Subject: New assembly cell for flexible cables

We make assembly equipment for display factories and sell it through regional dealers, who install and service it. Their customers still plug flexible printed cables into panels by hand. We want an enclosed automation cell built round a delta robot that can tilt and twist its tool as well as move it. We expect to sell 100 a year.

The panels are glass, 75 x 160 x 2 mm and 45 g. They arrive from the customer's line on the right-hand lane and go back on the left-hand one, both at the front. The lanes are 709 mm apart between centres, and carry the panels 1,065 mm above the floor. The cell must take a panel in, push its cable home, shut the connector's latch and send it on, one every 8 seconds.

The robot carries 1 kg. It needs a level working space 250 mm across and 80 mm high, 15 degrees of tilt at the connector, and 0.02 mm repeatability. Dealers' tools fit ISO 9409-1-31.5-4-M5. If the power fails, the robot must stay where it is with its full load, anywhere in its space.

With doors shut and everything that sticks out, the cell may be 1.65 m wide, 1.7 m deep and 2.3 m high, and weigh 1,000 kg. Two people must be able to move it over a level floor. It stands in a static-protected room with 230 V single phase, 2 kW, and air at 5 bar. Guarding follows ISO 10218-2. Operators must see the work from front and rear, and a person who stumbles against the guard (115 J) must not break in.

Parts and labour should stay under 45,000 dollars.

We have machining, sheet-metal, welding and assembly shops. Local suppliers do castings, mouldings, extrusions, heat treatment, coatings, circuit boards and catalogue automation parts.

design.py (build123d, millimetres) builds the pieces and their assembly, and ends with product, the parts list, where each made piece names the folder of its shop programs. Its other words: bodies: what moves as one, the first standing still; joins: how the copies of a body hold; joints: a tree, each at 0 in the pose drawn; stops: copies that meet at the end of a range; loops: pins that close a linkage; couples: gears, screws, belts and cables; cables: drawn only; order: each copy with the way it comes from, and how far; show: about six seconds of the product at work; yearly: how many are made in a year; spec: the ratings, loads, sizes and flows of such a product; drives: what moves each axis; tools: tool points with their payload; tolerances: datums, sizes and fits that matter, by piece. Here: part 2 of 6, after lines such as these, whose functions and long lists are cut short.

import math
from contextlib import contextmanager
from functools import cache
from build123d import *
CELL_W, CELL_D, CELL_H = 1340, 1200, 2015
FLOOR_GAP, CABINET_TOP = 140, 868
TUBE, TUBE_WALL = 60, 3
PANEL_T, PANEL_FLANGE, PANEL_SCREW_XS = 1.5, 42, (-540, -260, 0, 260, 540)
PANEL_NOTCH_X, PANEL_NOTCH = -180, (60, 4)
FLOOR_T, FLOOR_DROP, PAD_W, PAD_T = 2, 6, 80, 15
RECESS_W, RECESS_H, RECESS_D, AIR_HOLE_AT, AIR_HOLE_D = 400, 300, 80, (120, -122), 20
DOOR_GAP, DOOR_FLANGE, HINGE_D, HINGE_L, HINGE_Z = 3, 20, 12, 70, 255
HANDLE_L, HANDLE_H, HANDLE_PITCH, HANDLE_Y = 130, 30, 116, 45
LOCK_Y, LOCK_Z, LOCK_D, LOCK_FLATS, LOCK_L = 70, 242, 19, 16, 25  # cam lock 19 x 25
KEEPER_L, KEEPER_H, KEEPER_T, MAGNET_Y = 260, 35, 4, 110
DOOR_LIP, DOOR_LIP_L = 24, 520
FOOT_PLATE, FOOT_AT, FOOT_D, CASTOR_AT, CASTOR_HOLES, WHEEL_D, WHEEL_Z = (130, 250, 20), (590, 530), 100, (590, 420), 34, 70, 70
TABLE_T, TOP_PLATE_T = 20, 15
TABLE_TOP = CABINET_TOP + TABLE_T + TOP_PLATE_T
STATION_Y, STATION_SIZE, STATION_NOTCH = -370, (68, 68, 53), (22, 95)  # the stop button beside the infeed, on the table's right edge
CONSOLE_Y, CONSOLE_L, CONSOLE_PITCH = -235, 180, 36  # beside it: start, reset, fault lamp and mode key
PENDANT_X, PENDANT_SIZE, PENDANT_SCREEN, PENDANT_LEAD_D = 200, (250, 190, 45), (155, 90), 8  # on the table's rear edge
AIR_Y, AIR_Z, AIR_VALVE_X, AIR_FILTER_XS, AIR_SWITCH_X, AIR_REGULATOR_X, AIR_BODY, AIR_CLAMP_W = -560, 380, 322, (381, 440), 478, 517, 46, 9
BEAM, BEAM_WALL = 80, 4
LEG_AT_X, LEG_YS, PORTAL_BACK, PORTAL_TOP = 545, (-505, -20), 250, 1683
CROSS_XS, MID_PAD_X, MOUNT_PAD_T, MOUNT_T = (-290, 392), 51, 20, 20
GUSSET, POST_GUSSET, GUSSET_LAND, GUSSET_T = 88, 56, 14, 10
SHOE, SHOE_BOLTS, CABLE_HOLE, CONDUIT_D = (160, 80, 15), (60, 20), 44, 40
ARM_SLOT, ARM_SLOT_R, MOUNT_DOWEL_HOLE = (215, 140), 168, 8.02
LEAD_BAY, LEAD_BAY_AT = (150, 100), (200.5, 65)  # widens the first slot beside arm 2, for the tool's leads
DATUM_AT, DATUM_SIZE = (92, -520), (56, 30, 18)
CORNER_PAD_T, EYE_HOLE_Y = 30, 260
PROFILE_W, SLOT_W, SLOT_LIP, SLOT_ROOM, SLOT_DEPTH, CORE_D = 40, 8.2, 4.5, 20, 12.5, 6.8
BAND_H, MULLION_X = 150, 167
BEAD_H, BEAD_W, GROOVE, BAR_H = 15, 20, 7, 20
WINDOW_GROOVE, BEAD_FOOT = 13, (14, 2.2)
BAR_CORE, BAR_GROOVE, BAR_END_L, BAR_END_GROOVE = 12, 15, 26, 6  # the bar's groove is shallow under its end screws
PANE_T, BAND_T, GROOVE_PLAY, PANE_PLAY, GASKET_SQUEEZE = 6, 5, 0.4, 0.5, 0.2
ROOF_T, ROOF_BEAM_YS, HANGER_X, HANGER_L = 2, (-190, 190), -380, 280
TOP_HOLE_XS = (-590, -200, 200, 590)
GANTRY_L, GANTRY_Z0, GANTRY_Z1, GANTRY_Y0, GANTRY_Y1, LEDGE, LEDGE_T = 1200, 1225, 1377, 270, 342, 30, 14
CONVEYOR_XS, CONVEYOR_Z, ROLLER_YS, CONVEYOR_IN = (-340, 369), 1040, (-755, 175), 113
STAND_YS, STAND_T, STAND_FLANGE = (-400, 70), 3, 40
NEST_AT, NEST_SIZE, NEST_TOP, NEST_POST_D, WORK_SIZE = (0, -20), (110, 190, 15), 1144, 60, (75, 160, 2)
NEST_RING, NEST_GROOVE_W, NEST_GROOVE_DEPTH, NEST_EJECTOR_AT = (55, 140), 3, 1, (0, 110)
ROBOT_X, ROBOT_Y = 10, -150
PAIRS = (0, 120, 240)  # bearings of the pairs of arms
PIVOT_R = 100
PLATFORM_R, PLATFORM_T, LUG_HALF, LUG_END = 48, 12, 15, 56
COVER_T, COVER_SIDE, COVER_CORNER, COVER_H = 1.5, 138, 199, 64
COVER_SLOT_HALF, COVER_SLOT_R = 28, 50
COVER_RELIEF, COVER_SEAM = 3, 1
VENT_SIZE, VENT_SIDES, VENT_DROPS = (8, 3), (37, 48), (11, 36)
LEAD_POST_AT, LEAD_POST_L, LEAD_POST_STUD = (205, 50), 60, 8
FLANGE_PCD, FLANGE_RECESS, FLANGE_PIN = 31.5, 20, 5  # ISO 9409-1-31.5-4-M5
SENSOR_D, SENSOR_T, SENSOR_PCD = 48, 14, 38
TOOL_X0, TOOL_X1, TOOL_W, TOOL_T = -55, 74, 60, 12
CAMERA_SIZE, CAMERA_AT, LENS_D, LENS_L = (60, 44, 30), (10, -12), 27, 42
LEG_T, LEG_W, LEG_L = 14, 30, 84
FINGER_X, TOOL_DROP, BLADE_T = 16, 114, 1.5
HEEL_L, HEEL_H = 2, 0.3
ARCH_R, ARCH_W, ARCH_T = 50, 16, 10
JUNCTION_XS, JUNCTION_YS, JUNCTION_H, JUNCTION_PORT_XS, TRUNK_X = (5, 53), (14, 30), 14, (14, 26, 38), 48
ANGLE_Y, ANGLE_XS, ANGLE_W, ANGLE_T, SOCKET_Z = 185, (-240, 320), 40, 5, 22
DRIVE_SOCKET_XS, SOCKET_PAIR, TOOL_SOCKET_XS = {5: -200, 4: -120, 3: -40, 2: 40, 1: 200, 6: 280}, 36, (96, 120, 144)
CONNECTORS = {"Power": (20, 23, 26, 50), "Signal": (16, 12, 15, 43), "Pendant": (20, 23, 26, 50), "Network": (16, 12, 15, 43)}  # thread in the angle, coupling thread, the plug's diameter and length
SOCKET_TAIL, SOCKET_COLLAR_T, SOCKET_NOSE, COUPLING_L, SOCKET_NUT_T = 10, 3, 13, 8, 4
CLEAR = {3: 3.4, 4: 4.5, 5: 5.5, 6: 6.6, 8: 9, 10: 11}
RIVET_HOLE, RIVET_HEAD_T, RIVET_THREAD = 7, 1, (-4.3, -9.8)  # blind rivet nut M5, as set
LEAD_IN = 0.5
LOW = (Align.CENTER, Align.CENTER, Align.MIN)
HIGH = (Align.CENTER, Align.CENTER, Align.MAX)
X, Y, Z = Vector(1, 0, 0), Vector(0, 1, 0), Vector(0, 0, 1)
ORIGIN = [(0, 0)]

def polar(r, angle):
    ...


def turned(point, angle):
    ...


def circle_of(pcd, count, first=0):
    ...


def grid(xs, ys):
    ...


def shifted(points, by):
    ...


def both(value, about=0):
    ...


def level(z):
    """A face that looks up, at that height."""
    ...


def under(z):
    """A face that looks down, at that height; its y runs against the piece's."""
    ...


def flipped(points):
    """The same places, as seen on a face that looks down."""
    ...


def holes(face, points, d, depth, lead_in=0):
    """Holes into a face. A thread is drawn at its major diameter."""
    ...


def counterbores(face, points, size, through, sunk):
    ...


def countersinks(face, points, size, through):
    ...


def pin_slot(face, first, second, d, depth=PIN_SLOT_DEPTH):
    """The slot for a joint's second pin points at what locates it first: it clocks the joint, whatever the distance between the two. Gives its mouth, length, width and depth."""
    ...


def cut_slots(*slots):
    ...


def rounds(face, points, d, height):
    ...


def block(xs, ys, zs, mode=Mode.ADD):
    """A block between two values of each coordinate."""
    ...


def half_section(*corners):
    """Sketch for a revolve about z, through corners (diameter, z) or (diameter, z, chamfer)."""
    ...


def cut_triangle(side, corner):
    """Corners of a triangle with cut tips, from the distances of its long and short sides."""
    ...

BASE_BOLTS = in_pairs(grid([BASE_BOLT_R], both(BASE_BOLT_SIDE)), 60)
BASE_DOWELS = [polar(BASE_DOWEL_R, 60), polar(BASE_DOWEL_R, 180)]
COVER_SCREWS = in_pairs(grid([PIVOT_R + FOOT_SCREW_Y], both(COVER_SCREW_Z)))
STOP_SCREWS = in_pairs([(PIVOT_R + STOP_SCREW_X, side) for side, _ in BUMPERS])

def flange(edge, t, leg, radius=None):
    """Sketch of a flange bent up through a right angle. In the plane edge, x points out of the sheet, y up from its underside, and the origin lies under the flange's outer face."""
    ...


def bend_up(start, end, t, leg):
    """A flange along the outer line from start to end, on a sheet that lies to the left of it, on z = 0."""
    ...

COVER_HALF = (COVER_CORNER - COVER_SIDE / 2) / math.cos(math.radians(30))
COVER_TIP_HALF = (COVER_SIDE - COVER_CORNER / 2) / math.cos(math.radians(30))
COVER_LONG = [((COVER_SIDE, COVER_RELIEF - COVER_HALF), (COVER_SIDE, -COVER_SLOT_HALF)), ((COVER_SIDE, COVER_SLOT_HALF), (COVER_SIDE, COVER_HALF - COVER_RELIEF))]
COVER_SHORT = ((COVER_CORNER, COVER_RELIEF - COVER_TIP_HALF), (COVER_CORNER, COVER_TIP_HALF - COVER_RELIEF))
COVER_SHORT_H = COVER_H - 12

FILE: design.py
COVER_FLANGES = [(turned(a, b), turned(e, b), COVER_H) for b in PAIRS for a, e in COVER_LONG] + [(*(turned(p, b + 60) for p in COVER_SHORT), COVER_SHORT_H) for b in PAIRS]


def skirt_face(bearing, reach):
    """The outside of a skirt; its y runs away from the cover's top."""
    return Plane((*polar(reach, bearing), 0), (*polar(1, bearing + 90), 0), (*polar(1, bearing), 0))


@cache
def make_drive_cover():
    """Drawn upside down, as it is bent. The cables leave under the three short skirts."""
    with BuildPart() as cover:
        with BuildSketch() as outline:
            Polygon(*cut_triangle(COVER_SIDE - 2 * COVER_T, COVER_CORNER - 2 * COVER_T), align=None)
            with PolarLocations(COVER_SLOT_R + 50, 3):
                Rectangle(100, 2 * COVER_SLOT_HALF, mode=Mode.SUBTRACT)
            fillet([v for v in outline.vertices() if math.hypot(v.X, v.Y) < PIVOT_R], 6)
        extrude(amount=COVER_T)
        for start, end, leg in COVER_FLANGES:
            bend_up(start, end, COVER_T, leg)
        for bearing in PAIRS:
            for face, half, leg in ((skirt_face(bearing, COVER_SIDE), COVER_HALF, COVER_H), (skirt_face(bearing + 60, COVER_CORNER), COVER_TIP_HALF, COVER_SHORT_H)):
                with BuildSketch(face), Locations(*grid(both(half - COVER_SEAM - COVER_RELIEF / 2), [leg])):
                    Rectangle(COVER_RELIEF, leg - 3 * COVER_T, align=(Align.CENTER, Align.MAX))  # ears that close the corners
                extrude(amount=-COVER_T)
            with BuildSketch(skirt_face(bearing, COVER_SIDE)), Locations(*grid(VENT_SIDES, VENT_DROPS)):
                SlotOverall(*VENT_SIZE)
            extrude(amount=-COVER_T, mode=Mode.SUBTRACT)
        holes(level(COVER_T), COVER_SCREWS, CLEAR[4], COVER_T)
    return cover.part


FLANGE_SCREWS = circle_of(FLANGE_PCD, 4, 45)
FLANGE_DOWEL = [(FLANGE_PCD / 2, 0)]
EJECTOR_SIZE, EJECTOR_SCREWS = (16, 28, 30), grid([0], both(6))


@cache
def make_platform():
    with BuildPart() as platform:
        with BuildSketch() as outline:
            Circle(SENSOR_D / 2 + 2)
            with PolarLocations(LUG_END / 2, 3):
                Rectangle(LUG_END, 2 * LUG_HALF)
            fillet([v for v in outline.vertices() if math.hypot(v.X, v.Y) < LUG_END and abs(v.X - SENSOR_D / 2 - 2) > 0.1], 6)
        extrude(amount=PLATFORM_T)
        holes(under(0), ORIGIN, FLANGE_RECESS, 4, LEAD_IN)
        for points, d in ((FLANGE_SCREWS, 5), (FLANGE_DOWEL, FLANGE_PIN), (EJECTOR_SCREWS, 3)):
            holes(level(PLATFORM_T), points, d, PLATFORM_T)
        for bearing in PAIRS:
            holes(Plane((*turned((PLATFORM_R, LUG_HALF), bearing), PLATFORM_T / 2), Z, (*polar(1, bearing + 90), 0)), ORIGIN, 5, 2 * LUG_HALF)
    return platform.part


# ======== Tool: z = 0 is the tool plate's underside, x = y = 0 the platform's axis

# Each joint from the flange to the camera and to the finger has two dowels, the second in a slot, so that the one stays true to the other
SENSOR_SCREWS, SENSOR_DOWELS, SENSOR_THREAD_L = circle_of(SENSOR_PCD, 4), circle_of(SENSOR_PCD + 2, 2, 20), 7.5
CAMERA_SCREWS, CAMERA_DOWELS = shifted(((8, -12), (25, -12)), CAMERA_AT), shifted(((-22, -14), (25, 16)), CAMERA_AT)
LEG_X = TOOL_X1 - 2 - LEG_T / 2
LEG_SCREWS, LEG_DOWELS, BLADE_SCREWS = grid([LEG_X], both(5)), grid([LEG_X], both(11.5)), grid([LEG_X - 7.5], both(10))
JUNCTION_SCREWS = grid((JUNCTION_XS[0] + 5, JUNCTION_XS[1] - 7), [JUNCTION_YS[0] + 4])
JUNCTION_FACE = Plane((0, JUNCTION_YS[1], -JUNCTION_H / 2), X, Y)
JUNCTION_PORTS, PORT_D, PORT_DEPTH, ELBOW_PLUG_L, ELBOW_PLUG_RISE = grid(JUNCTION_PORT_XS, [0]), 8, 6, 14, 11
ARCH_X, ARCH_Y = -30, 12
ARCH_SCREWS = grid((ARCH_X - 19, ARCH_X - 11), [ARCH_Y + ARCH_T / 2])
LIGHT_AT = Vector(ARCH_X, ARCH_Y, -ARCH_R) + Vector(-1, 0, 1).normalized() * (ARCH_R - ARCH_W / 2)
HOLDER_X0, HOLDER_X1, HOLDER_H, SOLE_T = 32, 57, 34, 10
HOLDER_SCREWS, HOLDER_DOWELS = grid([50], both(7)), grid([38], both(8))
FINGER_W = 12
FINGER_FACE = Plane((HOLDER_X0, 0, 8 - LEG_L), Y, -X)
FINGER_SCREWS, FINGER_DOWELS = grid([0], both(3.5)), [(3.8, 5.5), (-3.8, -5.5)]
SENSOR_SLOT, CAMERA_SLOT = pin_slot(level(TOOL_T), *SENSOR_DOWELS, 3), pin_slot(under(0), *flipped(CAMERA_DOWELS), 3)
LEG_ENDS = level(0), under(-LEG_L)  # alike, so that the leg fits either way up
LEG_SLOTS = [pin_slot(face, *LEG_DOWELS, 3) for face in LEG_ENDS]
HOLDER_SLOT, FINGER_SLOT = pin_slot(under(-LEG_L), *HOLDER_DOWELS, 3), pin_slot(FINGER_FACE, *FINGER_DOWELS, 2, 4.5)
VACUUM_PORT = Plane((FINGER_X, FINGER_W / 2, -LEG_L - 6), X, Y)


@cache
def make_force_sensor():
    with BuildPart() as sensor:
        revolve(half_section((0, TOOL_T), (SENSOR_D, TOOL_T, 1), (SENSOR_D, TOOL_T + SENSOR_T, 1), (FLANGE_RECESS - 0.03, TOOL_T + SENSOR_T), (FLANGE_RECESS - 0.03, TOOL_T + SENSOR_T + 3, LEAD_IN), (0, TOOL_T + SENSOR_T + 3)), Axis.Z)
        counterbores(under(TOOL_T), FLANGE_SCREWS, 5, SENSOR_T, 7)
        holes(under(TOOL_T), SENSOR_SCREWS, 4, SENSOR_THREAD_L)
        holes(under(TOOL_T), flipped(SENSOR_DOWELS), 3, 7)
        holes(level(TOOL_T + SENSOR_T), FLANGE_DOWEL, FLANGE_PIN, 6)
    return sensor.part


@cache
def make_tool_plate():
    with BuildPart() as plate:
        with BuildSketch():
            with Locations(((TOOL_X0 + TOOL_X1) / 2, 0)):
                RectangleRounded(TOOL_X1 - TOOL_X0, TOOL_W, 3)
        extrude(amount=TOOL_T)
        counterbores(under(0), SENSOR_SCREWS, 4, TOOL_T, 6)
        counterbores(level(TOOL_T), LEG_SCREWS, 4, TOOL_T, 4.5)
        counterbores(level(TOOL_T), CAMERA_SCREWS + ARCH_SCREWS, 3, TOOL_T, 3.5)
        holes(level(TOOL_T), SENSOR_DOWELS[:1] + CAMERA_DOWELS[:1] + LEG_DOWELS, 3, TOOL_T)
        cut_slots(SENSOR_SLOT, CAMERA_SLOT)
        holes(under(0), flipped(JUNCTION_SCREWS), 3, 8)
    return plate.part


@cache
def make_camera():
    lens = [(CAMERA_AT[0] - 8, -CAMERA_AT[1])]
    with BuildPart() as camera:
        with Locations((*CAMERA_AT, 0)):
            Box(*CAMERA_SIZE, align=HIGH)
        chamfer(camera.edges().filter_by(Axis.Z), 3)
        rounds(under(-CAMERA_SIZE[2]), lens, LENS_D + 7, 10)
        rounds(under(-CAMERA_SIZE[2]), lens, LENS_D, LENS_L)
        holes(under(-CAMERA_SIZE[2] - LENS_L), lens, LENS_D - 6, 3)
        holes(level(0), CAMERA_SCREWS, 3, 8)
        holes(level(0), CAMERA_DOWELS, 3, 6)
        front = Plane((CAMERA_AT[0], CAMERA_AT[1] - CAMERA_SIZE[1] / 2, -CAMERA_SIZE[2] / 2), X, -Y)
        with BuildSketch(front):
            RectangleRounded(CAMERA_SIZE[0] - 8, CAMERA_SIZE[2] - 2, 2)  # its cover, with four screws
        extrude(amount=0.8)
        rounds(front, grid(both(22), both(9)), 4, 1.8)
    return camera.part


@cache
def make_tool_junction():
    """Joins the leads of light, ejector and force sensor to one cable."""
    with BuildPart() as junction:
        block(JUNCTION_XS, JUNCTION_YS, (-JUNCTION_H, 0))
        holes(JUNCTION_FACE, JUNCTION_PORTS, PORT_D, PORT_DEPTH + 1)
        holes(level(0), JUNCTION_SCREWS, CLEAR[3], JUNCTION_H)
    return junction.part


@cache
def make_elbow_plug():
    """Its lead leaves toward -y."""
    with BuildPart() as plug:
        revolve(half_section((0, -PORT_DEPTH), (PORT_D, -PORT_DEPTH, LEAD_IN), (PORT_D, 0), (9.5, 0), (9.5, ELBOW_PLUG_L + 5, 1), (0, ELBOW_PLUG_L + 5)), Axis.Z)
        rounds(Plane((0, 0, ELBOW_PLUG_L), X, -Y), ORIGIN, 7, ELBOW_PLUG_RISE)
    return plug.part


@cache
def make_tool_leg():
    with BuildPart() as leg:
        block(both(LEG_T / 2, LEG_X), both(LEG_W / 2), (-LEG_L, 0))
        for face in LEG_ENDS:
            holes(face, LEG_SCREWS, 4, 14)
            holes(face, LEG_DOWELS[:1], 3, 7)
        cut_slots(*LEG_SLOTS)
    return leg.part


@cache
def make_tool_sole():
    with BuildPart() as sole:
        with BuildSketch(level(-LEG_L - SOLE_T)):
            with Locations(((HOLDER_X0 + TOOL_X1 + 4) / 2, 0)):
                RectangleRounded(TOOL_X1 + 4 - HOLDER_X0, LEG_W, 2)
        extrude(amount=SOLE_T)
        counterbores(under(-LEG_L - SOLE_T), LEG_SCREWS + HOLDER_SCREWS, 4, SOLE_T, 4.5)
        holes(level(-LEG_L), LEG_DOWELS + HOLDER_DOWELS + BLADE_SCREWS, 3, SOLE_T)
    return sole.part


@cache
def make_latch_blade():
    """Presses the connector's latch shut; with the platform tilted 17 degrees it stands lower than the finger. It is changed by two screws of its own."""
    with BuildPart() as blade:
        with BuildSketch(level(-LEG_L - SOLE_T - BLADE_T)) as outline:
            Polygon((LEG_X - 12, -LEG_W / 2), (TOOL_X1 + 2, -LEG_W / 2), (TOOL_X1 + 14, -5), (TOOL_X1 + 14, 5), (TOOL_X1 + 2, LEG_W / 2), (LEG_X - 12, LEG_W / 2), align=None)
            fillet(outline.vertices(), 1)
        extrude(amount=BLADE_T)
        holes(level(-LEG_L - SOLE_T), BLADE_SCREWS, CLEAR[3], BLADE_T)
    return blade.part


@cache
def make_finger_holder():
    with BuildPart() as holder:
        block((HOLDER_X0, HOLDER_X1), both(LEG_W / 2 - 2), (-LEG_L, HOLDER_H - LEG_L))
        holes(under(-LEG_L), HOLDER_SCREWS, 4, 14)
        holes(under(-LEG_L), HOLDER_DOWELS[:1], 3, 7)
        holes(FINGER_FACE, FINGER_SCREWS, 3, 10)
        holes(FINGER_FACE, FINGER_DOWELS[:1], 2, 5)
        cut_slots(HOLDER_SLOT, FINGER_SLOT)
    return holder.part


@cache
def make_suction_finger():
    """Lifts the flexible cable by vacuum, 1.3 N on the countersunk mouth; the heel drops behind the cable's stiffener and pushes it home."""
    top = 16 - LEG_L
    with BuildPart() as finger:
        with BuildSketch(Plane.XZ) as outline:
            Polygon((FINGER_X - 3, -TOOL_DROP), (FINGER_X + 3, -TOOL_DROP), (FINGER_X + 8, -LEG_L - 4), (HOLDER_X0, -LEG_L - 2), (HOLDER_X0, top), (FINGER_X + 2, top), (FINGER_X - 6, -LEG_L - 4), align=None)
            fillet(outline.vertices().sort_by_distance((FINGER_X + 8, -LEG_L - 4))[0], 3)
        extrude(amount=FINGER_W / 2, both=True)
        block(both(3, FINGER_X), (-FINGER_W / 2, HEEL_L - FINGER_W / 2), (-TOOL_DROP - HEEL_H, -TOOL_DROP))
        counterbores(FINGER_FACE.offset(20), FINGER_SCREWS, 3, 20, 12)
        holes(FINGER_FACE.offset(5), FINGER_DOWELS, 2, 5)
        holes(VACUUM_PORT, ORIGIN, 5, 9)
        holes(under(-TOOL_DROP), [(FINGER_X, 0)], 2.5, TOOL_DROP - LEG_L - 6, 1)
    return finger.part


@cache
def make_light_arch():
    with BuildPart() as arch:
        with BuildSketch(Plane.XZ.offset(-ARCH_Y)) as outline:
            with Locations((ARCH_X, -ARCH_R)):
                Circle(ARCH_R)
                Circle(ARCH_R - ARCH_W, mode=Mode.SUBTRACT)
                Rectangle(ARCH_R, ARCH_R, align=(Align.MAX, Align.MIN), mode=Mode.INTERSECT)
            with Locations((ARCH_X - 12, -ARCH_W / 2)):
                Rectangle(24, ARCH_W)
            with Locations((ARCH_X - ARCH_R + ARCH_W / 2, -ARCH_R - 6)):
                Rectangle(ARCH_W, 12)
            fillet(outline.vertices().sort_by_distance((ARCH_X - 24, -6))[0], 6)
        extrude(amount=-ARCH_T)
        holes(level(0), ARCH_SCREWS, 3, 10)
        holes(Plane(LIGHT_AT, X, -Y), ORIGIN, CLEAR[4], ARCH_T)
    return arch.part


@cache
def make_side_light():
    beam = Plane(LIGHT_AT - Y * 14, Y, (1, 0, -1))
    with BuildPart() as light:
        rounds(beam.offset(-8), ORIGIN, 22, 34)
        rounds(beam.offset(26), ORIGIN, 27, 12)
        rounds(Plane(LIGHT_AT, X, -Y), ORIGIN, 12, 8)
        holes(Plane(LIGHT_AT, X, Y), ORIGIN, 4, 9)
    return light.part


@cache
def make_vacuum_ejector():
    with BuildPart() as ejector:
        Box(*EJECTOR_SIZE, align=LOW)
        chamfer(ejector.edges().filter_by(Axis.Z), 1.5)
        holes(level(EJECTOR_SIZE[2]), EJECTOR_SCREWS, CLEAR[3], EJECTOR_SIZE[2])
    return ejector.part


@cache
def make_tube_fitting():
    with BuildPart() as fitting:
        revolve(half_section((2, -4), (5, -4, 0.5), (5, 0), (9, 0), (9, 13), (7, 13), (7, 15), (4, 15), (4, 3), (2, 3)), Axis.Z)
    return fitting.part


# ======== Connectors between the robot and the cell

ANGLE_FACE = Plane((0, 0, SOCKET_Z), X, -Y)
POWER_SOCKETS = {n: (x - SOCKET_PAIR / 2, 0) for n, x in DRIVE_SOCKET_XS.items()}
SIGNAL_SOCKETS = {n: (x + SOCKET_PAIR / 2, 0) for n, x in DRIVE_SOCKET_XS.items()} | {"tool": (TOOL_SOCKET_XS[1], 0), "camera": (TOOL_SOCKET_XS[0], 0)}
SOCKETS, AIR_UNION = {"Power": POWER_SOCKETS, "Signal": SIGNAL_SOCKETS}, (TOOL_SOCKET_XS[2], 0)
ANGLE_SCREWS = grid((-160, 0, 240), [ANGLE_W - 14])


@cache
def make_connector_angle():
    with BuildPart() as angle:
        block(ANGLE_XS, (0, ANGLE_W), (0, ANGLE_T))
        block(ANGLE_XS, (0, ANGLE_T), (0, ANGLE_W))
        holes(ANGLE_FACE, POWER_SOCKETS.values(), CONNECTORS["Power"][0], ANGLE_T)
        holes(ANGLE_FACE, [*SIGNAL_SOCKETS.values(), AIR_UNION], CONNECTORS["Signal"][0], ANGLE_T)
        holes(level(ANGLE_T), ANGLE_SCREWS, CLEAR[5], ANGLE_T)
    return angle.part


def socket_section(kind):
    mount, coupling = CONNECTORS[kind][:2]
    collar = max(mount, coupling) + 3
    return half_section((0, -SOCKET_TAIL), (mount, -SOCKET_TAIL, 1), (mount, 0), (collar, 0), (collar, SOCKET_COLLAR_T), (coupling, SOCKET_COLLAR_T), (coupling, SOCKET_NOSE, LEAD_IN), (0, SOCKET_NOSE))


@cache
def make_receptacle(kind):
    """Round connector to IEC 61076-2, screwed in from the front; its key and contacts are not drawn"""
    with BuildPart() as receptacle:
        revolve(socket_section(kind), Axis.Z)
    return receptacle.part


@cache
def make_socket_cap(kind):
    coupling, d = CONNECTORS[kind][1:3]
    with BuildPart() as cap:
        revolve(half_section((coupling, 0), (d, 0), (d, COUPLING_L + 3, 1), (0, COUPLING_L + 3), (0, COUPLING_L), (coupling, COUPLING_L)), Axis.Z)
    return cap.part


@cache
def make_cable_plug(kind):
    _, coupling, d, length = CONNECTORS[kind]
    with BuildPart() as plug:
        revolve(half_section((0, 0), (d, 0, LEAD_IN), (d, 16), (d - 2, 16), (d - 2, length, 1), (0, length)), Axis.Z)
        holes(under(0), ORIGIN, coupling, COUPLING_L)
    return plug.part


@cache
def make_air_union():
    with BuildPart() as union:
        revolve(socket_section("Signal"), Axis.Z)
        holes(level(SOCKET_NOSE), ORIGIN, 4, SOCKET_NOSE + SOCKET_TAIL)
    return union.part


# ======== Cabinet

INNER_W, INNER_D, CABINET_H = CELL_W - 2 * TUBE, CELL_D - 2 * TUBE, CABINET_TOP - FLOOR_GAP
OPENING_H, CABINET_MID = CABINET_H - 2 * TUBE, (FLOOR_GAP + CABINET_TOP) / 2
PANEL_H = OPENING_H - 2 * RIVET_HEAD_T  # the flanges spring onto the rivet nuts' heads
PANEL_SCREWS = grid(PANEL_SCREW_XS, [0])
BACKPLATE_SCREWS = grid([0], (-300, 0, 300))


def tube_section(face, size, wall):
    with BuildSketch(face) as section:
        RectangleRounded(size, size, 2 * wall)
        RectangleRounded(size - 2 * wall, size - 2 * wall, wall, mode=Mode.SUBTRACT)
    return section.sketch


def slab(width, depth, radius=0):
    with BuildSketch() as outline:
        RectangleRounded(width, depth, radius) if radius else Rectangle(width, depth)
    return outline.sketch


@cache
def make_cabinet_post():
    with BuildPart() as post:
        extrude(tube_section(Plane.XY, TUBE, TUBE_WALL), CABINET_H / 2, both=True)
    return post.part


@cache
def make_long_rail():
    with BuildPart() as rail:
        extrude(tube_section(Plane.YZ, TUBE, TUBE_WALL), INNER_W / 2, both=True)
        holes(level(TUBE / 2), PANEL_SCREWS, RIVET_HOLE, TUBE_WALL)
    return rail.part


@cache
def make_side_rail():
    with BuildPart() as rail:
        extrude(tube_section(Plane.XZ, TUBE, TUBE_WALL), INNER_D / 2, both=True)
        holes(level(TUBE / 2), ORIGIN, 5, TUBE_WALL)  # vent
    return rail.part


@cache
def make_cross_rail():
    with BuildPart() as rail:
        extrude(tube_section(Plane.XZ, TUBE, TUBE_WALL), INNER_D / 2, both=True)
        holes(under(-TUBE / 2), BACKPLATE_SCREWS, RIVET_HOLE, TUBE_WALL)
    return rail.part


@cache
def make_cabinet_floor():
    with BuildPart() as floor:
        extrude(slab(INNER_W, INNER_D, 3), FLOOR_T)
        holes(level(FLOOR_T), BACKPLATE_SCREWS, RIVET_HOLE, FLOOR_T)
    return floor.part


@cache
def make_table_pad():
    with BuildPart() as pad:
        extrude(slab(PAD_W, PAD_W, 3), PAD_T)
        holes(level(PAD_T), ORIGIN, 10, PAD_T)
    return pad.part


FOOT_PLATE_AT = Vector((CELL_W - FOOT_PLATE[0]) / 2, (CELL_D - FOOT_PLATE[1]) / 2)
CASTOR_SCREWS = grid(both(CASTOR_HOLES), both(CASTOR_HOLES))


@cache
def make_foot_plate():
    t = FOOT_PLATE[2]
    with BuildPart() as plate:
        extrude(slab(*FOOT_PLATE[:2], 2), t / 2, both=True)
        holes(level(t / 2), [Vector(FOOT_AT) - FOOT_PLATE_AT], 16, t)
        holes(level(t / 2), [Vector(CASTOR_AT) - FOOT_PLATE_AT + Vector(p) for p in CASTOR_SCREWS], 6, t)
    return plate.part


FOOT_STEM = (60, FLOOR_GAP + 10)  # wound up by 40 it clears the cabinet's floor, and the cell stands on its castors


@cache
def make_levelling_foot():
    with BuildPart() as foot:
        revolve(half_section((0, 0), (FOOT_D, 0, 2), (FOOT_D, 20), (58, 44), (30, 47), (16, 47), (16, FOOT_STEM[1], 1.5), (0, FOOT_STEM[1])), Axis.Z)
        with BuildSketch(level(47)):
            RegularPolygon(12, 6, major_radius=False)
        extrude(amount=FOOT_STEM[0] - 47)
    return foot.part


CASTOR_TOP, CASTOR_PLATE_T, WHEEL_W = FLOOR_GAP - FOOT_PLATE[2], 4, 46


@cache
def make_castor_fork():
    with BuildPart() as fork:
        extrude(Pos(0, 0, CASTOR_TOP) * slab(2 * CASTOR_HOLES + 16, 2 * CASTOR_HOLES + 16, 8), -CASTOR_PLATE_T)
        rounds(under(CASTOR_TOP), ORIGIN, 66, 12)
        with BuildSketch(Plane.YZ) as cheek:
            Polygon((-14, WHEEL_Z - 12), (14, WHEEL_Z - 12), (24, CASTOR_TOP - 10), (-24, CASTOR_TOP - 10), align=None)
            fillet(cheek.vertices().group_by(Axis.Y)[0], 10)
        extrude(amount=WHEEL_W / 2 + 4, both=True)
        block(both(WHEEL_W / 2 + 0.5), both(30), (0, CASTOR_TOP - 12), Mode.SUBTRACT)
        rounds(Plane((-WHEEL_W / 2 - 7, 0, WHEEL_Z), Y, X), ORIGIN, 10, WHEEL_W + 14)
        holes(level(CASTOR_TOP), CASTOR_SCREWS, CLEAR[6], CASTOR_PLATE_T)
    return fork.part

@cache
def make_castor_wheel():
    with BuildPart() as wheel:
        revolve(half_section((10.1, -WHEEL_W / 2), (WHEEL_D, -WHEEL_W / 2, 4), (WHEEL_D, WHEEL_W / 2, 4), (10.1, WHEEL_W / 2)), Axis.Z)
    return wheel.part


def tray(width, height, t, leg, sides="SENW"):
    """A sheet with flanges on the sides named; sizes are outside ones, and the corners stay open."""
    x, y, back = width / 2, height / 2, 2 * t
    x_in, y_in = x - back * ("E" in sides), y - back * ("N" in sides)
    block(both(x_in), both(y_in), (0, t))
    runs = {"S": ((-x_in, -y), (x_in, -y)), "E": ((x, -y_in), (x, y_in)), "N": ((x_in, y), (-x_in, y)), "W": ((-x, y_in), (-x, -y_in))}
    for side in sides:
        bend_up(*runs[side], t, leg)


PANEL_W = INNER_W - 2
RECESS_X = (PANEL_W - RECESS_W) / 2
PANEL_SCREWS_LEFT = [p for p in PANEL_SCREWS if p[0] < INNER_W / 2 - RECESS_W]
PANEL_SCREWS_RIGHT = [p for p in PANEL_SCREWS if p not in PANEL_SCREWS_LEFT]
PANEL_TOP, PANEL_FOOT = Plane((0, -PANEL_H / 2, TUBE / 2), X, -Y), Plane((0, PANEL_H / 2, TUBE / 2), X, Y)


@cache
def make_front_panel():
    """Its y runs down the cabinet."""
    with BuildPart() as panel:
        tray(PANEL_W, PANEL_H, PANEL_T, PANEL_FLANGE)
        block((PANEL_W / 2 - RECESS_W, PANEL_W), (PANEL_H / 2 - RECESS_H, PANEL_H), (0, PANEL_FLANGE), Mode.SUBTRACT)
        for edge in both(PANEL_H / 2):
            block(both(PANEL_NOTCH[0] / 2, PANEL_NOTCH_X), both(PANEL_NOTCH[1], edge), (0, PANEL_FLANGE), Mode.SUBTRACT)
        holes(PANEL_TOP, PANEL_SCREWS, 7, PANEL_T)
        holes(PANEL_FOOT, PANEL_SCREWS_LEFT, 7, PANEL_T)
    return panel.part


FAN_ATS, FAN_W, FAN_HOLES = ((-340, 140), (380, -140)), 120, grid(both(52.5), both(52.5))
ISOLATOR_AT, ISOLATOR_HOLES = (-480, -160), grid(both(18), both(18))[::3]
INLET_AT, INLET_D, INLET_HOLES = (-500, 200), 44, grid(both(24), both(24))
PANEL_SOCKETS = {"Pendant": (60, 20), "Network": (130, 20)}


@cache
def make_rear_panel():
    with BuildPart() as panel:
        tray(PANEL_W, PANEL_H, PANEL_T, PANEL_FLANGE)
        for face in (PANEL_TOP, PANEL_FOOT):
            holes(face, PANEL_SCREWS, 7, PANEL_T)
        with BuildSketch():
            with Locations(*FAN_ATS), GridLocations(1, 12, 1, 8):
                SlotOverall(88, 7)
        extrude(amount=PANEL_T, mode=Mode.SUBTRACT)
        holes(level(PANEL_T), [p for at in FAN_ATS for p in shifted(FAN_HOLES, at)] + shifted(ISOLATOR_HOLES, ISOLATOR_AT) + shifted(INLET_HOLES, INLET_AT), CLEAR[4], PANEL_T)
        holes(level(PANEL_T), [ISOLATOR_AT], 12, PANEL_T)
        holes(level(PANEL_T), [INLET_AT], INLET_D, PANEL_T)
        for kind, at in PANEL_SOCKETS.items():
            holes(level(PANEL_T), [at], CONNECTORS[kind][0] + 0.3, PANEL_T)
    return panel.part


AIR_BRACKET_XS, AIR_BRACKET_Z = (AIR_FILTER_XS[0] + 29.5, AIR_FILTER_XS[1] + 27), AIR_Z + 38
RECESS_AT = Plane((RECESS_X, RECESS_D - CELL_D / 2, CABINET_MID + (RECESS_H - PANEL_H) / 2), X, -Y)
AIR_SCREWS = [(x - RECESS_X, AIR_BRACKET_Z - RECESS_AT.origin.Z) for x in AIR_BRACKET_XS]
SWITCH_LEAD, SWITCH_LEAD_HOLE = Vector(AIR_SWITCH_X + 6, AIR_Y + 12, AIR_Z + 60), 12
SWITCH_LEAD_AT = (SWITCH_LEAD.X - RECESS_X, SWITCH_LEAD.Z - RECESS_AT.origin.Z)


@cache
def make_air_recess():
    with BuildPart() as recess:
        tray(RECESS_W, RECESS_H, PANEL_T, RECESS_D)
        holes(Plane((-RECESS_X, -RECESS_H / 2, RECESS_D - TUBE / 2), X, -Y), PANEL_SCREWS_RIGHT, 7, PANEL_T)
        holes(level(PANEL_T), AIR_SCREWS, CLEAR[5], PANEL_T)
        holes(level(PANEL_T), [AIR_HOLE_AT], AIR_HOLE_D, PANEL_T)
        holes(level(PANEL_T), [SWITCH_LEAD_AT], SWITCH_LEAD_HOLE, PANEL_T)
    return recess.part


DOOR_W, DOOR_H = INNER_D / 2 - 1.5 * DOOR_GAP, OPENING_H - 2 * DOOR_GAP
DOOR_MID = (DOOR_W + DOOR_GAP) / 2
HANDLE_SCREWS = grid([0], both(HANDLE_PITCH / 2))
LOCKS = grid([LOCK_Y - DOOR_MID], both(LOCK_Z))


def door_leaf():
    """Its x runs from the middle of the cabinet's side to the hinges."""
    tray(DOOR_W, DOOR_H, PANEL_T, DOOR_FLANGE)
    holes(level(PANEL_T), shifted(HANDLE_SCREWS, (HANDLE_Y - DOOR_MID, 0)), CLEAR[6], PANEL_T)


@cache
def make_plain_door():
    """Its lip lies behind the lock door, so that the locks shut both."""
    with BuildPart() as door:
        door_leaf()
        extrude(flange(Plane((PANEL_T - DOOR_W / 2, DOOR_LIP_L / 2, DOOR_FLANGE + 2 * PANEL_T), Z, -Y), PANEL_T, DOOR_LIP), DOOR_LIP_L)
    return door.part


def lock_section(play=0):
    """The lock's barrel has two flats, so that it can't turn."""
    return Circle((LOCK_D + play) / 2, mode=Mode.PRIVATE) & Rectangle(LOCK_FLATS + play, 2 * LOCK_D, mode=Mode.PRIVATE)


LOCK_HOLE, LOCK_BARREL = lock_section(0.3), lock_section()


@cache
def make_lock_door():
    with BuildPart() as door:
        door_leaf()
        with BuildSketch(), Locations(*LOCKS):
            add(LOCK_HOLE)
        extrude(amount=PANEL_T, mode=Mode.SUBTRACT)
    return door.part


MAGNETS, MAGNET_D, MAGNET_ENDS = grid(both(MAGNET_Y), [0]), 12, (-KEEPER_T - 8, DOOR_FLANGE - PANEL_T)


@cache
def make_door_keeper():
    """Both doors shut against it, and the lock's tongue turns behind it."""
    with BuildPart() as keeper:
        extrude(slab(KEEPER_L, KEEPER_H, 2), KEEPER_T)
        holes(level(KEEPER_T), MAGNETS, MAGNET_D, KEEPER_T)
    return keeper.part


@cache
def make_door_magnet():
    with BuildPart() as magnet:
        revolve(half_section((0, MAGNET_ENDS[0]), (MAGNET_D, MAGNET_ENDS[0], 0.7), (MAGNET_D, MAGNET_ENDS[1], 0.7), (0, MAGNET_ENDS[1])), Axis.Z)
        block(both(0.8), both(MAGNET_D), (MAGNET_ENDS[0], MAGNET_ENDS[0] + 2), Mode.SUBTRACT)
    return magnet.part


def teardrop(z, lean):
    with BuildSketch(level(z)) as section:
        Circle(HINGE_D / 2)
        Polygon((0, 0), (lean * HINGE_D / 2, 0), (lean * 11, HINGE_D / 2 + 0.5), (lean * 2, HINGE_D / 2 + 0.5), align=None)
    return section.sketch


@cache
def make_hinge_pin():
    """Weld-on hinge, the frame's half: a barrel at each end of the pin. Its y points into the cabinet."""
    with BuildPart() as half:
        for z in (-HINGE_L / 2, HINGE_L / 4):
            extrude(teardrop(z, 1) + Pos(10, HINGE_D / 2 - 1.5, z) * slab(14, 4), HINGE_L / 4, Z)
        Cylinder(3, HINGE_L / 2)
    return half.part


@cache
def make_hinge_barrel():
    with BuildPart() as half:
        extrude(teardrop(0.1 - HINGE_L / 4, -1), HINGE_L / 2 - 0.2, Z)
        Cylinder(3.05, HINGE_L, mode=Mode.SUBTRACT)
    return half.part


@cache
def make_handle():
    with BuildPart() as handle:
        with BuildSketch(Plane.YZ) as bow:
            Rectangle(HANDLE_L, HANDLE_H, align=(Align.CENTER, Align.MIN))
            fillet(bow.vertices().group_by(Axis.Y)[-1], 12)
            RectangleRounded(2 * HANDLE_PITCH - HANDLE_L, 2 * HANDLE_H - 18, 6, mode=Mode.SUBTRACT)
        extrude(amount=7, both=True)
        holes(under(0), HANDLE_SCREWS, 6, 14)
    return handle.part


TONGUE_Z = LOCK_L + 0.2  # 1.2 behind the keeper, which it laps by 13


@cache
def make_lock_body():
    """Cam lock, its z pointing into the cabinet."""
    with BuildPart() as lock:
        revolve(half_section((0, -14), (26, -14, 2), (26, 0), (0, 0)), Axis.Z)
        extrude(LOCK_BARREL, LOCK_L)
        holes(level(LOCK_L), ORIGIN, 12.1, LOCK_L + 14)
    return lock.part


@cache
def make_lock_tongue():
    with BuildPart() as tongue:
        rounds(level(-14), ORIGIN, 12, TONGUE_Z + 14)
        block(both(1), both(4), (-14, -8), Mode.SUBTRACT)
        with BuildSketch(level(TONGUE_Z)):
            with Locations((0, 16)):
                SlotOverall(48, 16, rotation=90)
        extrude(amount=2)
    return tongue.part


# ======== Air set: x runs along the line of its ports, y points to the wall


def air_head(width, below, above):
    block(both(width / 2), both(AIR_BODY / 2), (-below, above))


def air_bore(width):
    holes(Plane.YZ.offset(width / 2), ORIGIN, 8, width)


@cache
def make_air_valve():
    with BuildPart() as valve:
        air_head(AIR_BODY, 16, 16)
        chamfer(valve.edges().filter_by(Axis.Z), 5)
        revolve(half_section((0, -36), (20, -36, 2), (20, -26), (34, -26, 2), (34, 22), (44, 22), (44, 46, 3), (0, 46)), Axis.Z)
        block(both(7), (-30, 0), (20, 44))
        air_bore(AIR_BODY)
    return valve.part


@cache
def make_air_filter():
    with BuildPart() as body:
        air_head(AIR_BODY, 32, 11)
        chamfer(body.edges().filter_by(Axis.Z), 7)
        revolve(half_section((0, -128), (16, -128, 2), (16, -112), (11, -112), (11, -103), (44, -103, 6), (44, -30), (0, -30)), Axis.Z)
        block(both(7), (-26, 0), (-55, -30))
        air_bore(AIR_BODY)
    return body.part


@cache
def make_air_regulator():
    with BuildPart() as body:
        air_head(AIR_BODY + 2, 48, 10)
        chamfer(body.edges().filter_by(Axis.Z), 6)
        revolve(half_section((0, -112), (44, -112, 4), (44, -66), (48, -66), (48, -56), (56, -54), (56, -46), (36, -46), (36, 30, 3), (0, 30)), Axis.Z)
        block(both(14), (-28, 0), (-24, 6))
        air_bore(AIR_BODY + 2)
    return body.part


@cache
def make_air_joiner():
    """The three joiners with their clamps and two wall brackets, and the pressure switch on the last one."""
    bodies = (AIR_VALVE_X, *AIR_FILTER_XS, AIR_REGULATOR_X - 1)
    wall = RECESS_D - CELL_D / 2 - PANEL_T - AIR_Y
    with BuildPart() as joiner:
        for left, right in zip(bodies, bodies[1:]):
            block((left + AIR_BODY / 2, right - AIR_BODY / 2), (-17, wall), (-24, 20))
            middle = left + AIR_BODY / 2 + AIR_CLAMP_W / 2 + 2
            block(both(AIR_CLAMP_W / 2, middle), (-AIR_BODY / 2 - 2, 0), (-28, 24))
            rounds(Plane((middle, -AIR_BODY / 2 - 2, 20), X, -Y), ORIGIN, AIR_CLAMP_W - 2, 4)
        block((AIR_VALVE_X + AIR_BODY / 2, AIR_REGULATOR_X - 1 - AIR_BODY / 2), (wall - 4, wall), (-24, 20))
        block(both(8, AIR_SWITCH_X + 6), both(12), (20, 70))
        for x in AIR_BRACKET_XS:
            block(both(9, x), (wall - 4, wall), (20, AIR_BRACKET_Z - AIR_Z + 9))
            holes(Plane((x, wall, AIR_BRACKET_Z - AIR_Z), X, Y), ORIGIN, CLEAR[5], 4)
        holes(Plane.YZ.offset(AIR_REGULATOR_X), ORIGIN, 8, AIR_REGULATOR_X)
    return joiner.part


ELBOW_REACH, ELBOW_DROP = 38, 42


@cache
def make_air_elbow():
    with BuildPart() as elbow:
        rounds(Plane.YZ, ORIGIN, 15, ELBOW_REACH)
        with BuildSketch(Plane.YZ):
            RegularPolygon(9.5, 6, major_radius=False)
        extrude(amount=9)
        rounds(under(8), [(ELBOW_REACH, 0)], 17, ELBOW_DROP + 8)
        holes(under(-ELBOW_DROP), [(ELBOW_REACH, 0)], 8.2, ELBOW_DROP + 4)
        holes(Plane.YZ.offset(ELBOW_REACH), ORIGIN, 6, ELBOW_REACH)
    return elbow.part


# ======== Table and portal

LEGS_AT = grid(both(LEG_AT_X), LEG_YS)
SHOE_HOLES = grid(both(SHOE_BOLTS[0]), both(SHOE_BOLTS[1]))
TABLE_SCREWS = grid(both((INNER_W - PAD_W) / 2), both((INNER_D - PAD_W) / 2))
PORTAL_BOLTS = [p for at in LEGS_AT for p in shifted(SHOE_HOLES, at)]
POST_Y, POST_PLATE, POST_T, POST_BOLT = (GANTRY_Y0 + GANTRY_Y1) / 2, (110, 72, 14), 20, 92
GANTRY_BOLTS = grid(both(GANTRY_L / 2 - POST_BOLT), both(18, POST_Y))
GANTRY_DOWELS = grid(both(GANTRY_L / 2 - POST_BOLT), [POST_Y])
SILL_SCREWS = grid(both(440), [0])
SILL_BOLTS = grid(both(440), both(CELL_D / 2 - PROFILE_W / 2)) + grid(both(CELL_W / 2 - PROFILE_W / 2), both(440))
STAND_BOLTS = grid(both(60), [STAND_FLANGE / 2 + 2])
CONVEYOR_BOLTS = [p for at in grid(CONVEYOR_XS, STAND_YS) for p in shifted(STAND_BOLTS, at)]
NEST_BOLTS, NEST_FOOT_DOWELS = circle_of(NEST_POST_D + 24, 4, 45), circle_of(NEST_POST_D + 24, 2)
LEG_WAYS, MIDDLE_WAYS, REAR_WAYS = grid(both(LEG_AT_X), LEG_YS[1:]), grid(both(100), NEST_AT[1:]), grid(both(480), [CELL_D / 2 - 130])
TABLE_WAYS = LEG_WAYS + MIDDLE_WAYS + REAR_WAYS
WAY_PCD, MIDDLE_LEADS, REAR_LEADS, LEG_LEADS = 24, (5, 3, 3, 4, 3, 3), (6, 4, 4, 4) * 2, ((9, 6, 5) * 2, (9, 6) * 4 + (4,))  # the cables in each way, by diameter
STATION_FACE, STATION_SCREWS = Plane((CELL_W / 2, STATION_Y, TABLE_T / 2), Y, X), grid(both(26), [0])
CONSOLE_FACE, CONSOLE_SCREWS = Plane((CELL_W / 2, CONSOLE_Y, TABLE_T / 2), Y, X), grid(both(CONSOLE_L / 2 - 8), [0])
CRADLE_FACE, CRADLE_SCREWS = Plane((PENDANT_X, CELL_D / 2, TABLE_T / 2), -X, Y), grid(both(100), [0])


def lead_ring(leads):
    return list(zip(leads, circle_of(WAY_PCD, len(leads))))


@cache
def make_table():
    with BuildPart() as table:
        extrude(slab(CELL_W, CELL_D, 2), TABLE_T)
        with BuildSketch():
            with Locations(*grid(both(260), [-240])):
                RectangleRounded(360, 340, 40)
            with Locations((CELL_W / 2, STATION_Y), (CELL_W / 2, CONSOLE_Y)):
                SlotOverall(2 * STATION_NOTCH[1], STATION_NOTCH[0])  # each station covers this way for its cables
        extrude(amount=TABLE_T, mode=Mode.SUBTRACT)
        for points, d in ((TABLE_SCREWS, CLEAR[10]), (PORTAL_BOLTS + GANTRY_BOLTS, 10), (TABLE_WAYS, CABLE_HOLE)):
            holes(level(TABLE_T), points, d, TABLE_T)
        for face, points in ((STATION_FACE, STATION_SCREWS), (CONSOLE_FACE, CONSOLE_SCREWS), (CRADLE_FACE, CRADLE_SCREWS)):
            holes(face, points, 5, 14)
    return table.part


@cache
def make_top_plate():
    with BuildPart() as plate:
        extrude(slab(CELL_W, CELL_D, 2), TOP_PLATE_T)
        countersinks(level(TOP_PLATE_T), TABLE_SCREWS, 10, TOP_PLATE_T)
        for points, d in ((PORTAL_BOLTS + GANTRY_BOLTS, CLEAR[10]), (SILL_BOLTS + CONVEYOR_BOLTS + shifted(NEST_BOLTS, NEST_AT), 6), (TABLE_WAYS, CABLE_HOLE),
                          (GANTRY_DOWELS, 8), (shifted(NEST_FOOT_DOWELS, NEST_AT), 4)):
            holes(level(TOP_PLATE_T), points, d, TOP_PLATE_T)
        holes(level(TOP_PLATE_T), shifted(EJECTOR_SCREWS, NEST_EJECTOR_AT), 3, 8)
    return plate.part


PORTAL_FRONT, LEG_FOOT = LEG_YS[0] - BEAM / 2, TABLE_TOP + SHOE[2]
PORTAL_D, PORTAL_MID = PORTAL_BACK - PORTAL_FRONT, (PORTAL_BACK + PORTAL_FRONT) / 2
PAD_SCREWS = grid([0], (LEG_YS[0] - PORTAL_MID, 0, PORTAL_MID - LEG_YS[0]))
MOUNT_SCREWS = [p for x in CROSS_XS for p in shifted(PAD_SCREWS, (x, PORTAL_MID))] + shifted(PAD_SCREWS[::2], (MID_PAD_X, PORTAL_MID))
DATUM_SCREWS = grid(both(16), [0])


@cache
def make_front_leg():
    with BuildPart() as leg:
        extrude(tube_section(Plane.XY, BEAM, BEAM_WALL), PORTAL_TOP - BEAM_WALL - LEG_FOOT)
    return leg.part


@cache
def make_rear_leg():
    with BuildPart() as leg:
        extrude(tube_section(Plane.XY, BEAM, BEAM_WALL), PORTAL_TOP - BEAM - LEG_FOOT)
    return leg.part


@cache
def make_long_beam():
    with BuildPart() as beam:
        extrude(tube_section(Plane.YZ, BEAM, BEAM_WALL), LEG_AT_X - BEAM / 2, both=True)
        holes(level(BEAM / 2), grid(both(LEG_AT_X - BEAM), [0]), 6.6, BEAM_WALL)  # vents
    return beam.part


@cache
def make_side_beam():
    """Its origin lies over the rear leg, down which the cables run."""
    with BuildPart() as beam:
        extrude(tube_section(Plane.XZ.offset(LEG_YS[1] - PORTAL_BACK + BEAM_WALL), BEAM, BEAM_WALL), PORTAL_D - BEAM - BEAM_WALL)
        holes(level(BEAM / 2), ORIGIN, CABLE_HOLE, BEAM)
    return beam.part


@cache
def make_cross_beam():
    with BuildPart() as beam:
        extrude(tube_section(Plane.XZ, BEAM, BEAM_WALL), PORTAL_D / 2 - BEAM, both=True)
        holes(under(-BEAM / 2), ORIGIN, 6.6, BEAM_WALL)  # vent
    return beam.part


@cache
def make_tube_cap():
    with BuildPart() as cap:
        extrude(slab(BEAM, BEAM, 2 * BEAM_WALL), -BEAM_WALL)
    return cap.part


@cache
def make_gusset(size=GUSSET):
    with BuildPart() as gusset:
        with BuildSketch():
            Polygon((0, 0), (size, 0), (size, GUSSET_LAND), (GUSSET_LAND, size), (0, size), align=None)
        extrude(amount=GUSSET_T / 2, both=True)
    return gusset.part


@cache
def make_leg_shoe():
    with BuildPart() as shoe:
        extrude(slab(*SHOE[:2], 4), SHOE[2])
        holes(level(SHOE[2]), SHOE_HOLES, 12, SHOE[2])
        holes(level(SHOE[2]), ORIGIN, CABLE_HOLE, SHOE[2])
    return shoe.part


@cache
def make_leg_conduit():
    """Hangs in a rear leg and keeps the robot's cables off five steel edges."""
    bore, length = CONDUIT_D - 4, PORTAL_TOP - CABINET_TOP + 10
    with BuildPart() as conduit:
        revolve(half_section((bore, -length, 0.5), (CONDUIT_D, -length, 0.5), (CONDUIT_D, 0), (CABLE_HOLE + 10, 0), (CABLE_HOLE + 10, 3, 1), (bore, 3, 1.5)), Axis.Z)
    return conduit.part


@cache
def make_long_pad():
    # The pads are levelled on the welding table, since the portal is too large to be faced on the mill
    with BuildPart() as pad:
        extrude(slab(BEAM, PORTAL_D), MOUNT_PAD_T)
        holes(level(MOUNT_PAD_T), PAD_SCREWS, 10, MOUNT_PAD_T)
    return pad.part


@cache
def make_short_pad():
    with BuildPart() as pad:
        extrude(slab(BEAM, BEAM), MOUNT_PAD_T)
        holes(level(MOUNT_PAD_T), ORIGIN, 10, MOUNT_PAD_T)
    return pad.part


@cache
def make_corner_pad():
    """Under each end of the portal's overhang."""
    with BuildPart() as pad:
        extrude(slab(BEAM, BEAM), -CORNER_PAD_T)
    return pad.part


MOUNT_DOWELS = shifted(BASE_DOWELS, (ROBOT_X, ROBOT_Y))
MOUNT_SLOT = pin_slot(level(0), *MOUNT_DOWELS, 8, 11)


@cache
def make_mounting_plate():
    centre = (ROBOT_X, ROBOT_Y)
    with BuildPart() as plate:
        with BuildSketch() as outline:
            with Locations((sum(CROSS_XS) / 2, PORTAL_MID)):
                RectangleRounded(CROSS_XS[1] - CROSS_XS[0] + BEAM, PORTAL_D, 2)
            with Locations(centre), PolarLocations(ARM_SLOT_R, 3):
                RectangleRounded(*ARM_SLOT, 30, mode=Mode.SUBTRACT)
            with Locations(centre), Locations(LEAD_BAY_AT):
                RectangleRounded(*LEAD_BAY, 30, mode=Mode.SUBTRACT)
            fillet(outline.vertices().sort_by_distance((ROBOT_X + LEAD_BAY_AT[0] - LEAD_BAY[0] / 2, ROBOT_Y + ARM_SLOT[1] / 2))[0], 10)
        extrude(amount=-MOUNT_T)
        countersinks(level(0), MOUNT_SCREWS, 10, MOUNT_T)
        for points, d in ((shifted(BASE_BOLTS, centre), CLEAR[10]), (MOUNT_DOWELS[:1], MOUNT_DOWEL_HOLE), (shifted(STOP_SCREWS, centre), 6),
                          (shifted(DATUM_SCREWS, DATUM_AT) + shifted(ANGLE_SCREWS, (0, ANGLE_Y)) + [LEAD_POST_AT], 5)):
            holes(level(0), points, d, MOUNT_T)
        cut_slots(MOUNT_SLOT)
        for x, side in zip(CROSS_XS, (-1, 1)):
            holes(Plane((x + side * BEAM / 2, PORTAL_MID, -MOUNT_T / 2), Y, X * side), grid(both(EYE_HOLE_Y), [0]), 10, 20)  # for lifting eyes
    return plate.part


@cache
def make_datum_block():
    """Reference for the tracker that calibrates the robot."""
    with BuildPart() as datum:
        Box(*DATUM_SIZE, align=LOW)
        counterbores(level(DATUM_SIZE[2]), DATUM_SCREWS, 5, DATUM_SIZE[2], 6)
        holes(level(DATUM_SIZE[2]), ORIGIN, 8, DATUM_SIZE[2])
        holes(Plane((0, -DATUM_SIZE[1] / 2, DATUM_SIZE[2] / 2), X, -Y), grid((8, 16), [0]), 4, 5)
    return datum.part


# ======== Guard: every member runs along its z, from 0

HALF = PROFILE_W / 2
GUARD_W, GUARD_D = CELL_W - 2 * PROFILE_W, CELL_D - 2 * PROFILE_W
SILL_TOP, POST_TOP = TABLE_TOP + PROFILE_W, CELL_H - 2 * PROFILE_W
BAND_TOP = SILL_TOP + BAND_H
WINDOW_Z0, WINDOW_Z1 = BAND_TOP + PROFILE_W, POST_TOP - BAR_H
BAY_W, MID_BAY_W = GUARD_W / 2 - MULLION_X - HALF, 2 * (MULLION_X - HALF)
GATE_W, GATE_H = GUARD_D / 2 - 1.5 * DOOR_GAP, POST_TOP - SILL_TOP - 2 * DOOR_GAP
GATE_Z0, GATE_RAIL_L = SILL_TOP + DOOR_GAP, GATE_W - 2 * PROFILE_W
ACCESS_D, END_THREAD_L, POST_THREAD_L = 7, 22, 30


def slot_outline(face, width, lip, room, depth):
    """A T-slot that opens at y = face."""
    shoulder = face - lip - (depth - lip) * 0.3
    right = [(width / 2, face + 1), (width / 2, face - lip), (room / 2, face - lip), (room / 2, shoulder), (room / 2 - (shoulder - face + depth), face - depth)]
    return [(-x, y) for x, y in right] + right[::-1]


@cache
def guard_section(cells=1):
    """Slotted profile 40 x 40 or 40 x 80, slot 8."""
    cores = [(0, PROFILE_W * (k - (cells - 1) / 2)) for k in range(cells)]
    slot = slot_outline(HALF, SLOT_W, SLOT_LIP, SLOT_ROOM, SLOT_DEPTH)
    with BuildSketch() as section:
        RectangleRounded(PROFILE_W, cells * PROFILE_W, 2)
        for core, angle in [(c, a) for c in cores for a in (90, 270)] + [(cores[-1], 0), (cores[0], 180)]:
            Polygon(*shifted([turned(p, angle) for p in slot], core), align=None, mode=Mode.SUBTRACT)
        with Locations(*cores):
            Circle(CORE_D / 2, mode=Mode.SUBTRACT)
        with GridLocations(PROFILE_W - 10, cells * PROFILE_W - 10, 2, 2):
            Rectangle(6, 6, mode=Mode.SUBTRACT)
        if cells > 1:
            Polygon((-17, -7), (-10, -7), (-4, -12.5), (4, -12.5), (10, -7), (17, -7), (17, 7), (10, 7), (4, 12.5), (-4, 12.5), (-10, 7), (-17, 7), align=None, mode=Mode.SUBTRACT)
    return section.sketch


def tap_ends(length, ends=(0, 1), depth=END_THREAD_L):
    for end in ends:
        holes(level(length) if end else under(0), ORIGIN, 8, depth)


def key_holes(side, zs, across=0, through=PROFILE_W):
    """Holes through a member, by which a key reaches the screw head that lies in the far slot."""
    holes(Plane(side * through / 2, Z, side), grid(zs, [across]), ACCESS_D, through)


def sill_holes(length):
    counterbores(Plane((0, HALF, length / 2), Z, Y), SILL_SCREWS, 6, PROFILE_W, SLOT_DEPTH)


@cache
def make_guard_post():
    length = POST_TOP - TABLE_TOP
    with BuildPart() as post:
        extrude(guard_section(), length)
        tap_ends(length, ends=[1], depth=POST_THREAD_L)  # the thread runs on below the window bar's key hole
        key_holes(X, [z - TABLE_TOP for z in (SILL_TOP - HALF, BAND_TOP + HALF, WINDOW_Z1 + BAR_CORE)])
        key_holes(Y, [HALF])
    return post.part


@cache
def make_long_sill():
    with BuildPart() as sill:
        extrude(guard_section(), GUARD_W)
        tap_ends(GUARD_W)
        sill_holes(GUARD_W)
        key_holes(Y, both(MULLION_X, GUARD_W / 2))
    return sill.part


@cache
def make_side_sill():
    with BuildPart() as sill:
        extrude(guard_section(), GUARD_D)
        tap_ends(GUARD_D)
        sill_holes(GUARD_D)
    return sill.part


@cache
def make_band_rail():
    with BuildPart() as rail:
        extrude(guard_section(), GUARD_W)
        tap_ends(GUARD_W)
        key_holes(Y, both(MULLION_X, GUARD_W / 2))
    return rail.part


@cache
def make_mullion():
    with BuildPart() as mullion:
        extrude(guard_section(), BAND_H)
        tap_ends(BAND_H)
    return mullion.part


@cache
def make_top_rail():
    with BuildPart() as rail:
        extrude(guard_section(), GUARD_W)
        tap_ends(GUARD_W)
        key_holes(X, [GUARD_W / 2 + x for x in TOP_HOLE_XS])
    return rail.part


@cache
def make_roof_beam():
    with BuildPart() as beam:
        extrude(guard_section(), GUARD_W)
        tap_ends(GUARD_W)
        counterbores(Plane((0, HALF, GUARD_W / 2), Z, Y), [(HANGER_X, 0)], 8, PROFILE_W, SLOT_DEPTH)
    return beam.part


@cache
def make_hanger_post():
    with BuildPart() as post:
        extrude(guard_section(), HANGER_L)
        tap_ends(HANGER_L, ends=[1])
    return post.part


TWIN_CORES, END_CAP_T = grid([0], both(HALF)), 3
CAP_PIN_D, CAP_PIN_L, CAP_BLADE_T = CORE_D + 0.04, 8, 1.5
HEAD_L = CELL_D - 2 * END_CAP_T


@cache
def make_side_head():
    ends = both(CELL_D / 2 - HALF, HEAD_L / 2)
    with BuildPart() as rail:
        extrude(guard_section(2), HEAD_L)
        key_holes(Y, ends, through=2 * PROFILE_W)
        key_holes(X, [*ends, *(HEAD_L / 2 + y for y in ROOF_BEAM_YS)], -HALF)
        key_holes(X, ends, HALF)
    return rail.part


@cache
def make_end_cap():
    """A round pin places and holds it. The second pin is a blade across the line of the cores: it keeps the cap from turning, whatever their pitch."""
    pin, blade = TWIN_CORES
    with BuildPart() as cap:
        extrude(slab(PROFILE_W, 2 * PROFILE_W, 2), END_CAP_T)
        rounds(under(0), [pin], CAP_PIN_D, CAP_PIN_L)  # the pin is ribbed
        with BuildSketch(under(0)), Locations(blade):
            Circle(CAP_PIN_D / 2)
            Rectangle(CAP_PIN_D, CAP_BLADE_T, mode=Mode.INTERSECT)
        extrude(amount=CAP_PIN_L)
    return cap.part


@cache
def make_window_bar():
    """Holds the window's top edge 14 deep. A body's blow of 115 J draws that edge in by 9, and bows the bar by 5."""
    underside, width = Plane((0, 0, GUARD_W / 2), Z, -Y), PANE_T + GROOVE_PLAY
    with BuildPart() as bar:
        block(both(HALF), (0, BAR_H), (0, GUARD_W))
        block(both(width / 2), (0, BAR_END_GROOVE), (0, GUARD_W), Mode.SUBTRACT)
        with BuildSketch(underside):
            SlotOverall(GUARD_W - 2 * BAR_END_L, width)
        extrude(amount=-BAR_GROOVE, mode=Mode.SUBTRACT)
        for face, y in ((level(GUARD_W), BAR_CORE), (under(0), -BAR_CORE)):
            holes(face, [(0, y)], 8, END_THREAD_L - 2)
    return bar.part


@cache
def make_window_bead(length):
    """Glazing bead for a window: its foot is slid into a slot and hooks behind the lips; its groove opens along y."""
    neck = SLOT_LIP + 0.2
    with BuildPart() as bead:
        with BuildSketch():
            Rectangle(BEAD_W, BEAD_H, align=(Align.CENTER, Align.MIN))
            Rectangle(SLOT_W - 0.3, neck, align=(Align.CENTER, Align.MAX))
            with Locations((0, -neck)):
                Rectangle(*BEAD_FOOT, align=(Align.CENTER, Align.MAX))
            with Locations((0, BEAD_H)):
                Rectangle(PANE_T + GROOVE_PLAY, WINDOW_GROOVE, align=(Align.CENTER, Align.MAX), mode=Mode.SUBTRACT)
        extrude(amount=length)
    return bead.part


@cache
def make_bead(length):
    """Bead for a panel of the band: its tongue stands in a slot, its groove opens along y."""
    with BuildPart() as bead:
        with BuildSketch():
            Rectangle(BEAD_W, BEAD_H, align=(Align.CENTER, Align.MIN))
            Rectangle(SLOT_W - 0.3, 4, align=(Align.CENTER, Align.MAX))
            with Locations((0, BEAD_H)):
                Rectangle(BAND_T + GROOVE_PLAY, GROOVE, align=(Align.CENTER, Align.MAX), mode=Mode.SUBTRACT)
        extrude(amount=length)
    return bead.part


INSET, WINDOW_INSET = BEAD_H - GROOVE, BEAD_H - WINDOW_GROOVE
WINDOW_BEADS = {"Long bead": GUARD_W, "Window bead": WINDOW_Z1 - WINDOW_Z0 - BEAD_H}
BEADS = {"Rear bead": GUARD_W, "Bay bead": BAY_W, "Middle bead": MID_BAY_W, "Short bead": BAND_H - 2 * BEAD_H}
BAY_XS = both(MULLION_X + HALF + BAY_W / 2)
BUTTONS, PUSH_BUTTONS = grid(both(480), [0]), grid(both(40), [0])  # stop; reset and start
TRANSOM_H, TRANSOM_SCREWS = 85, grid((-450, 0, 450), [0])
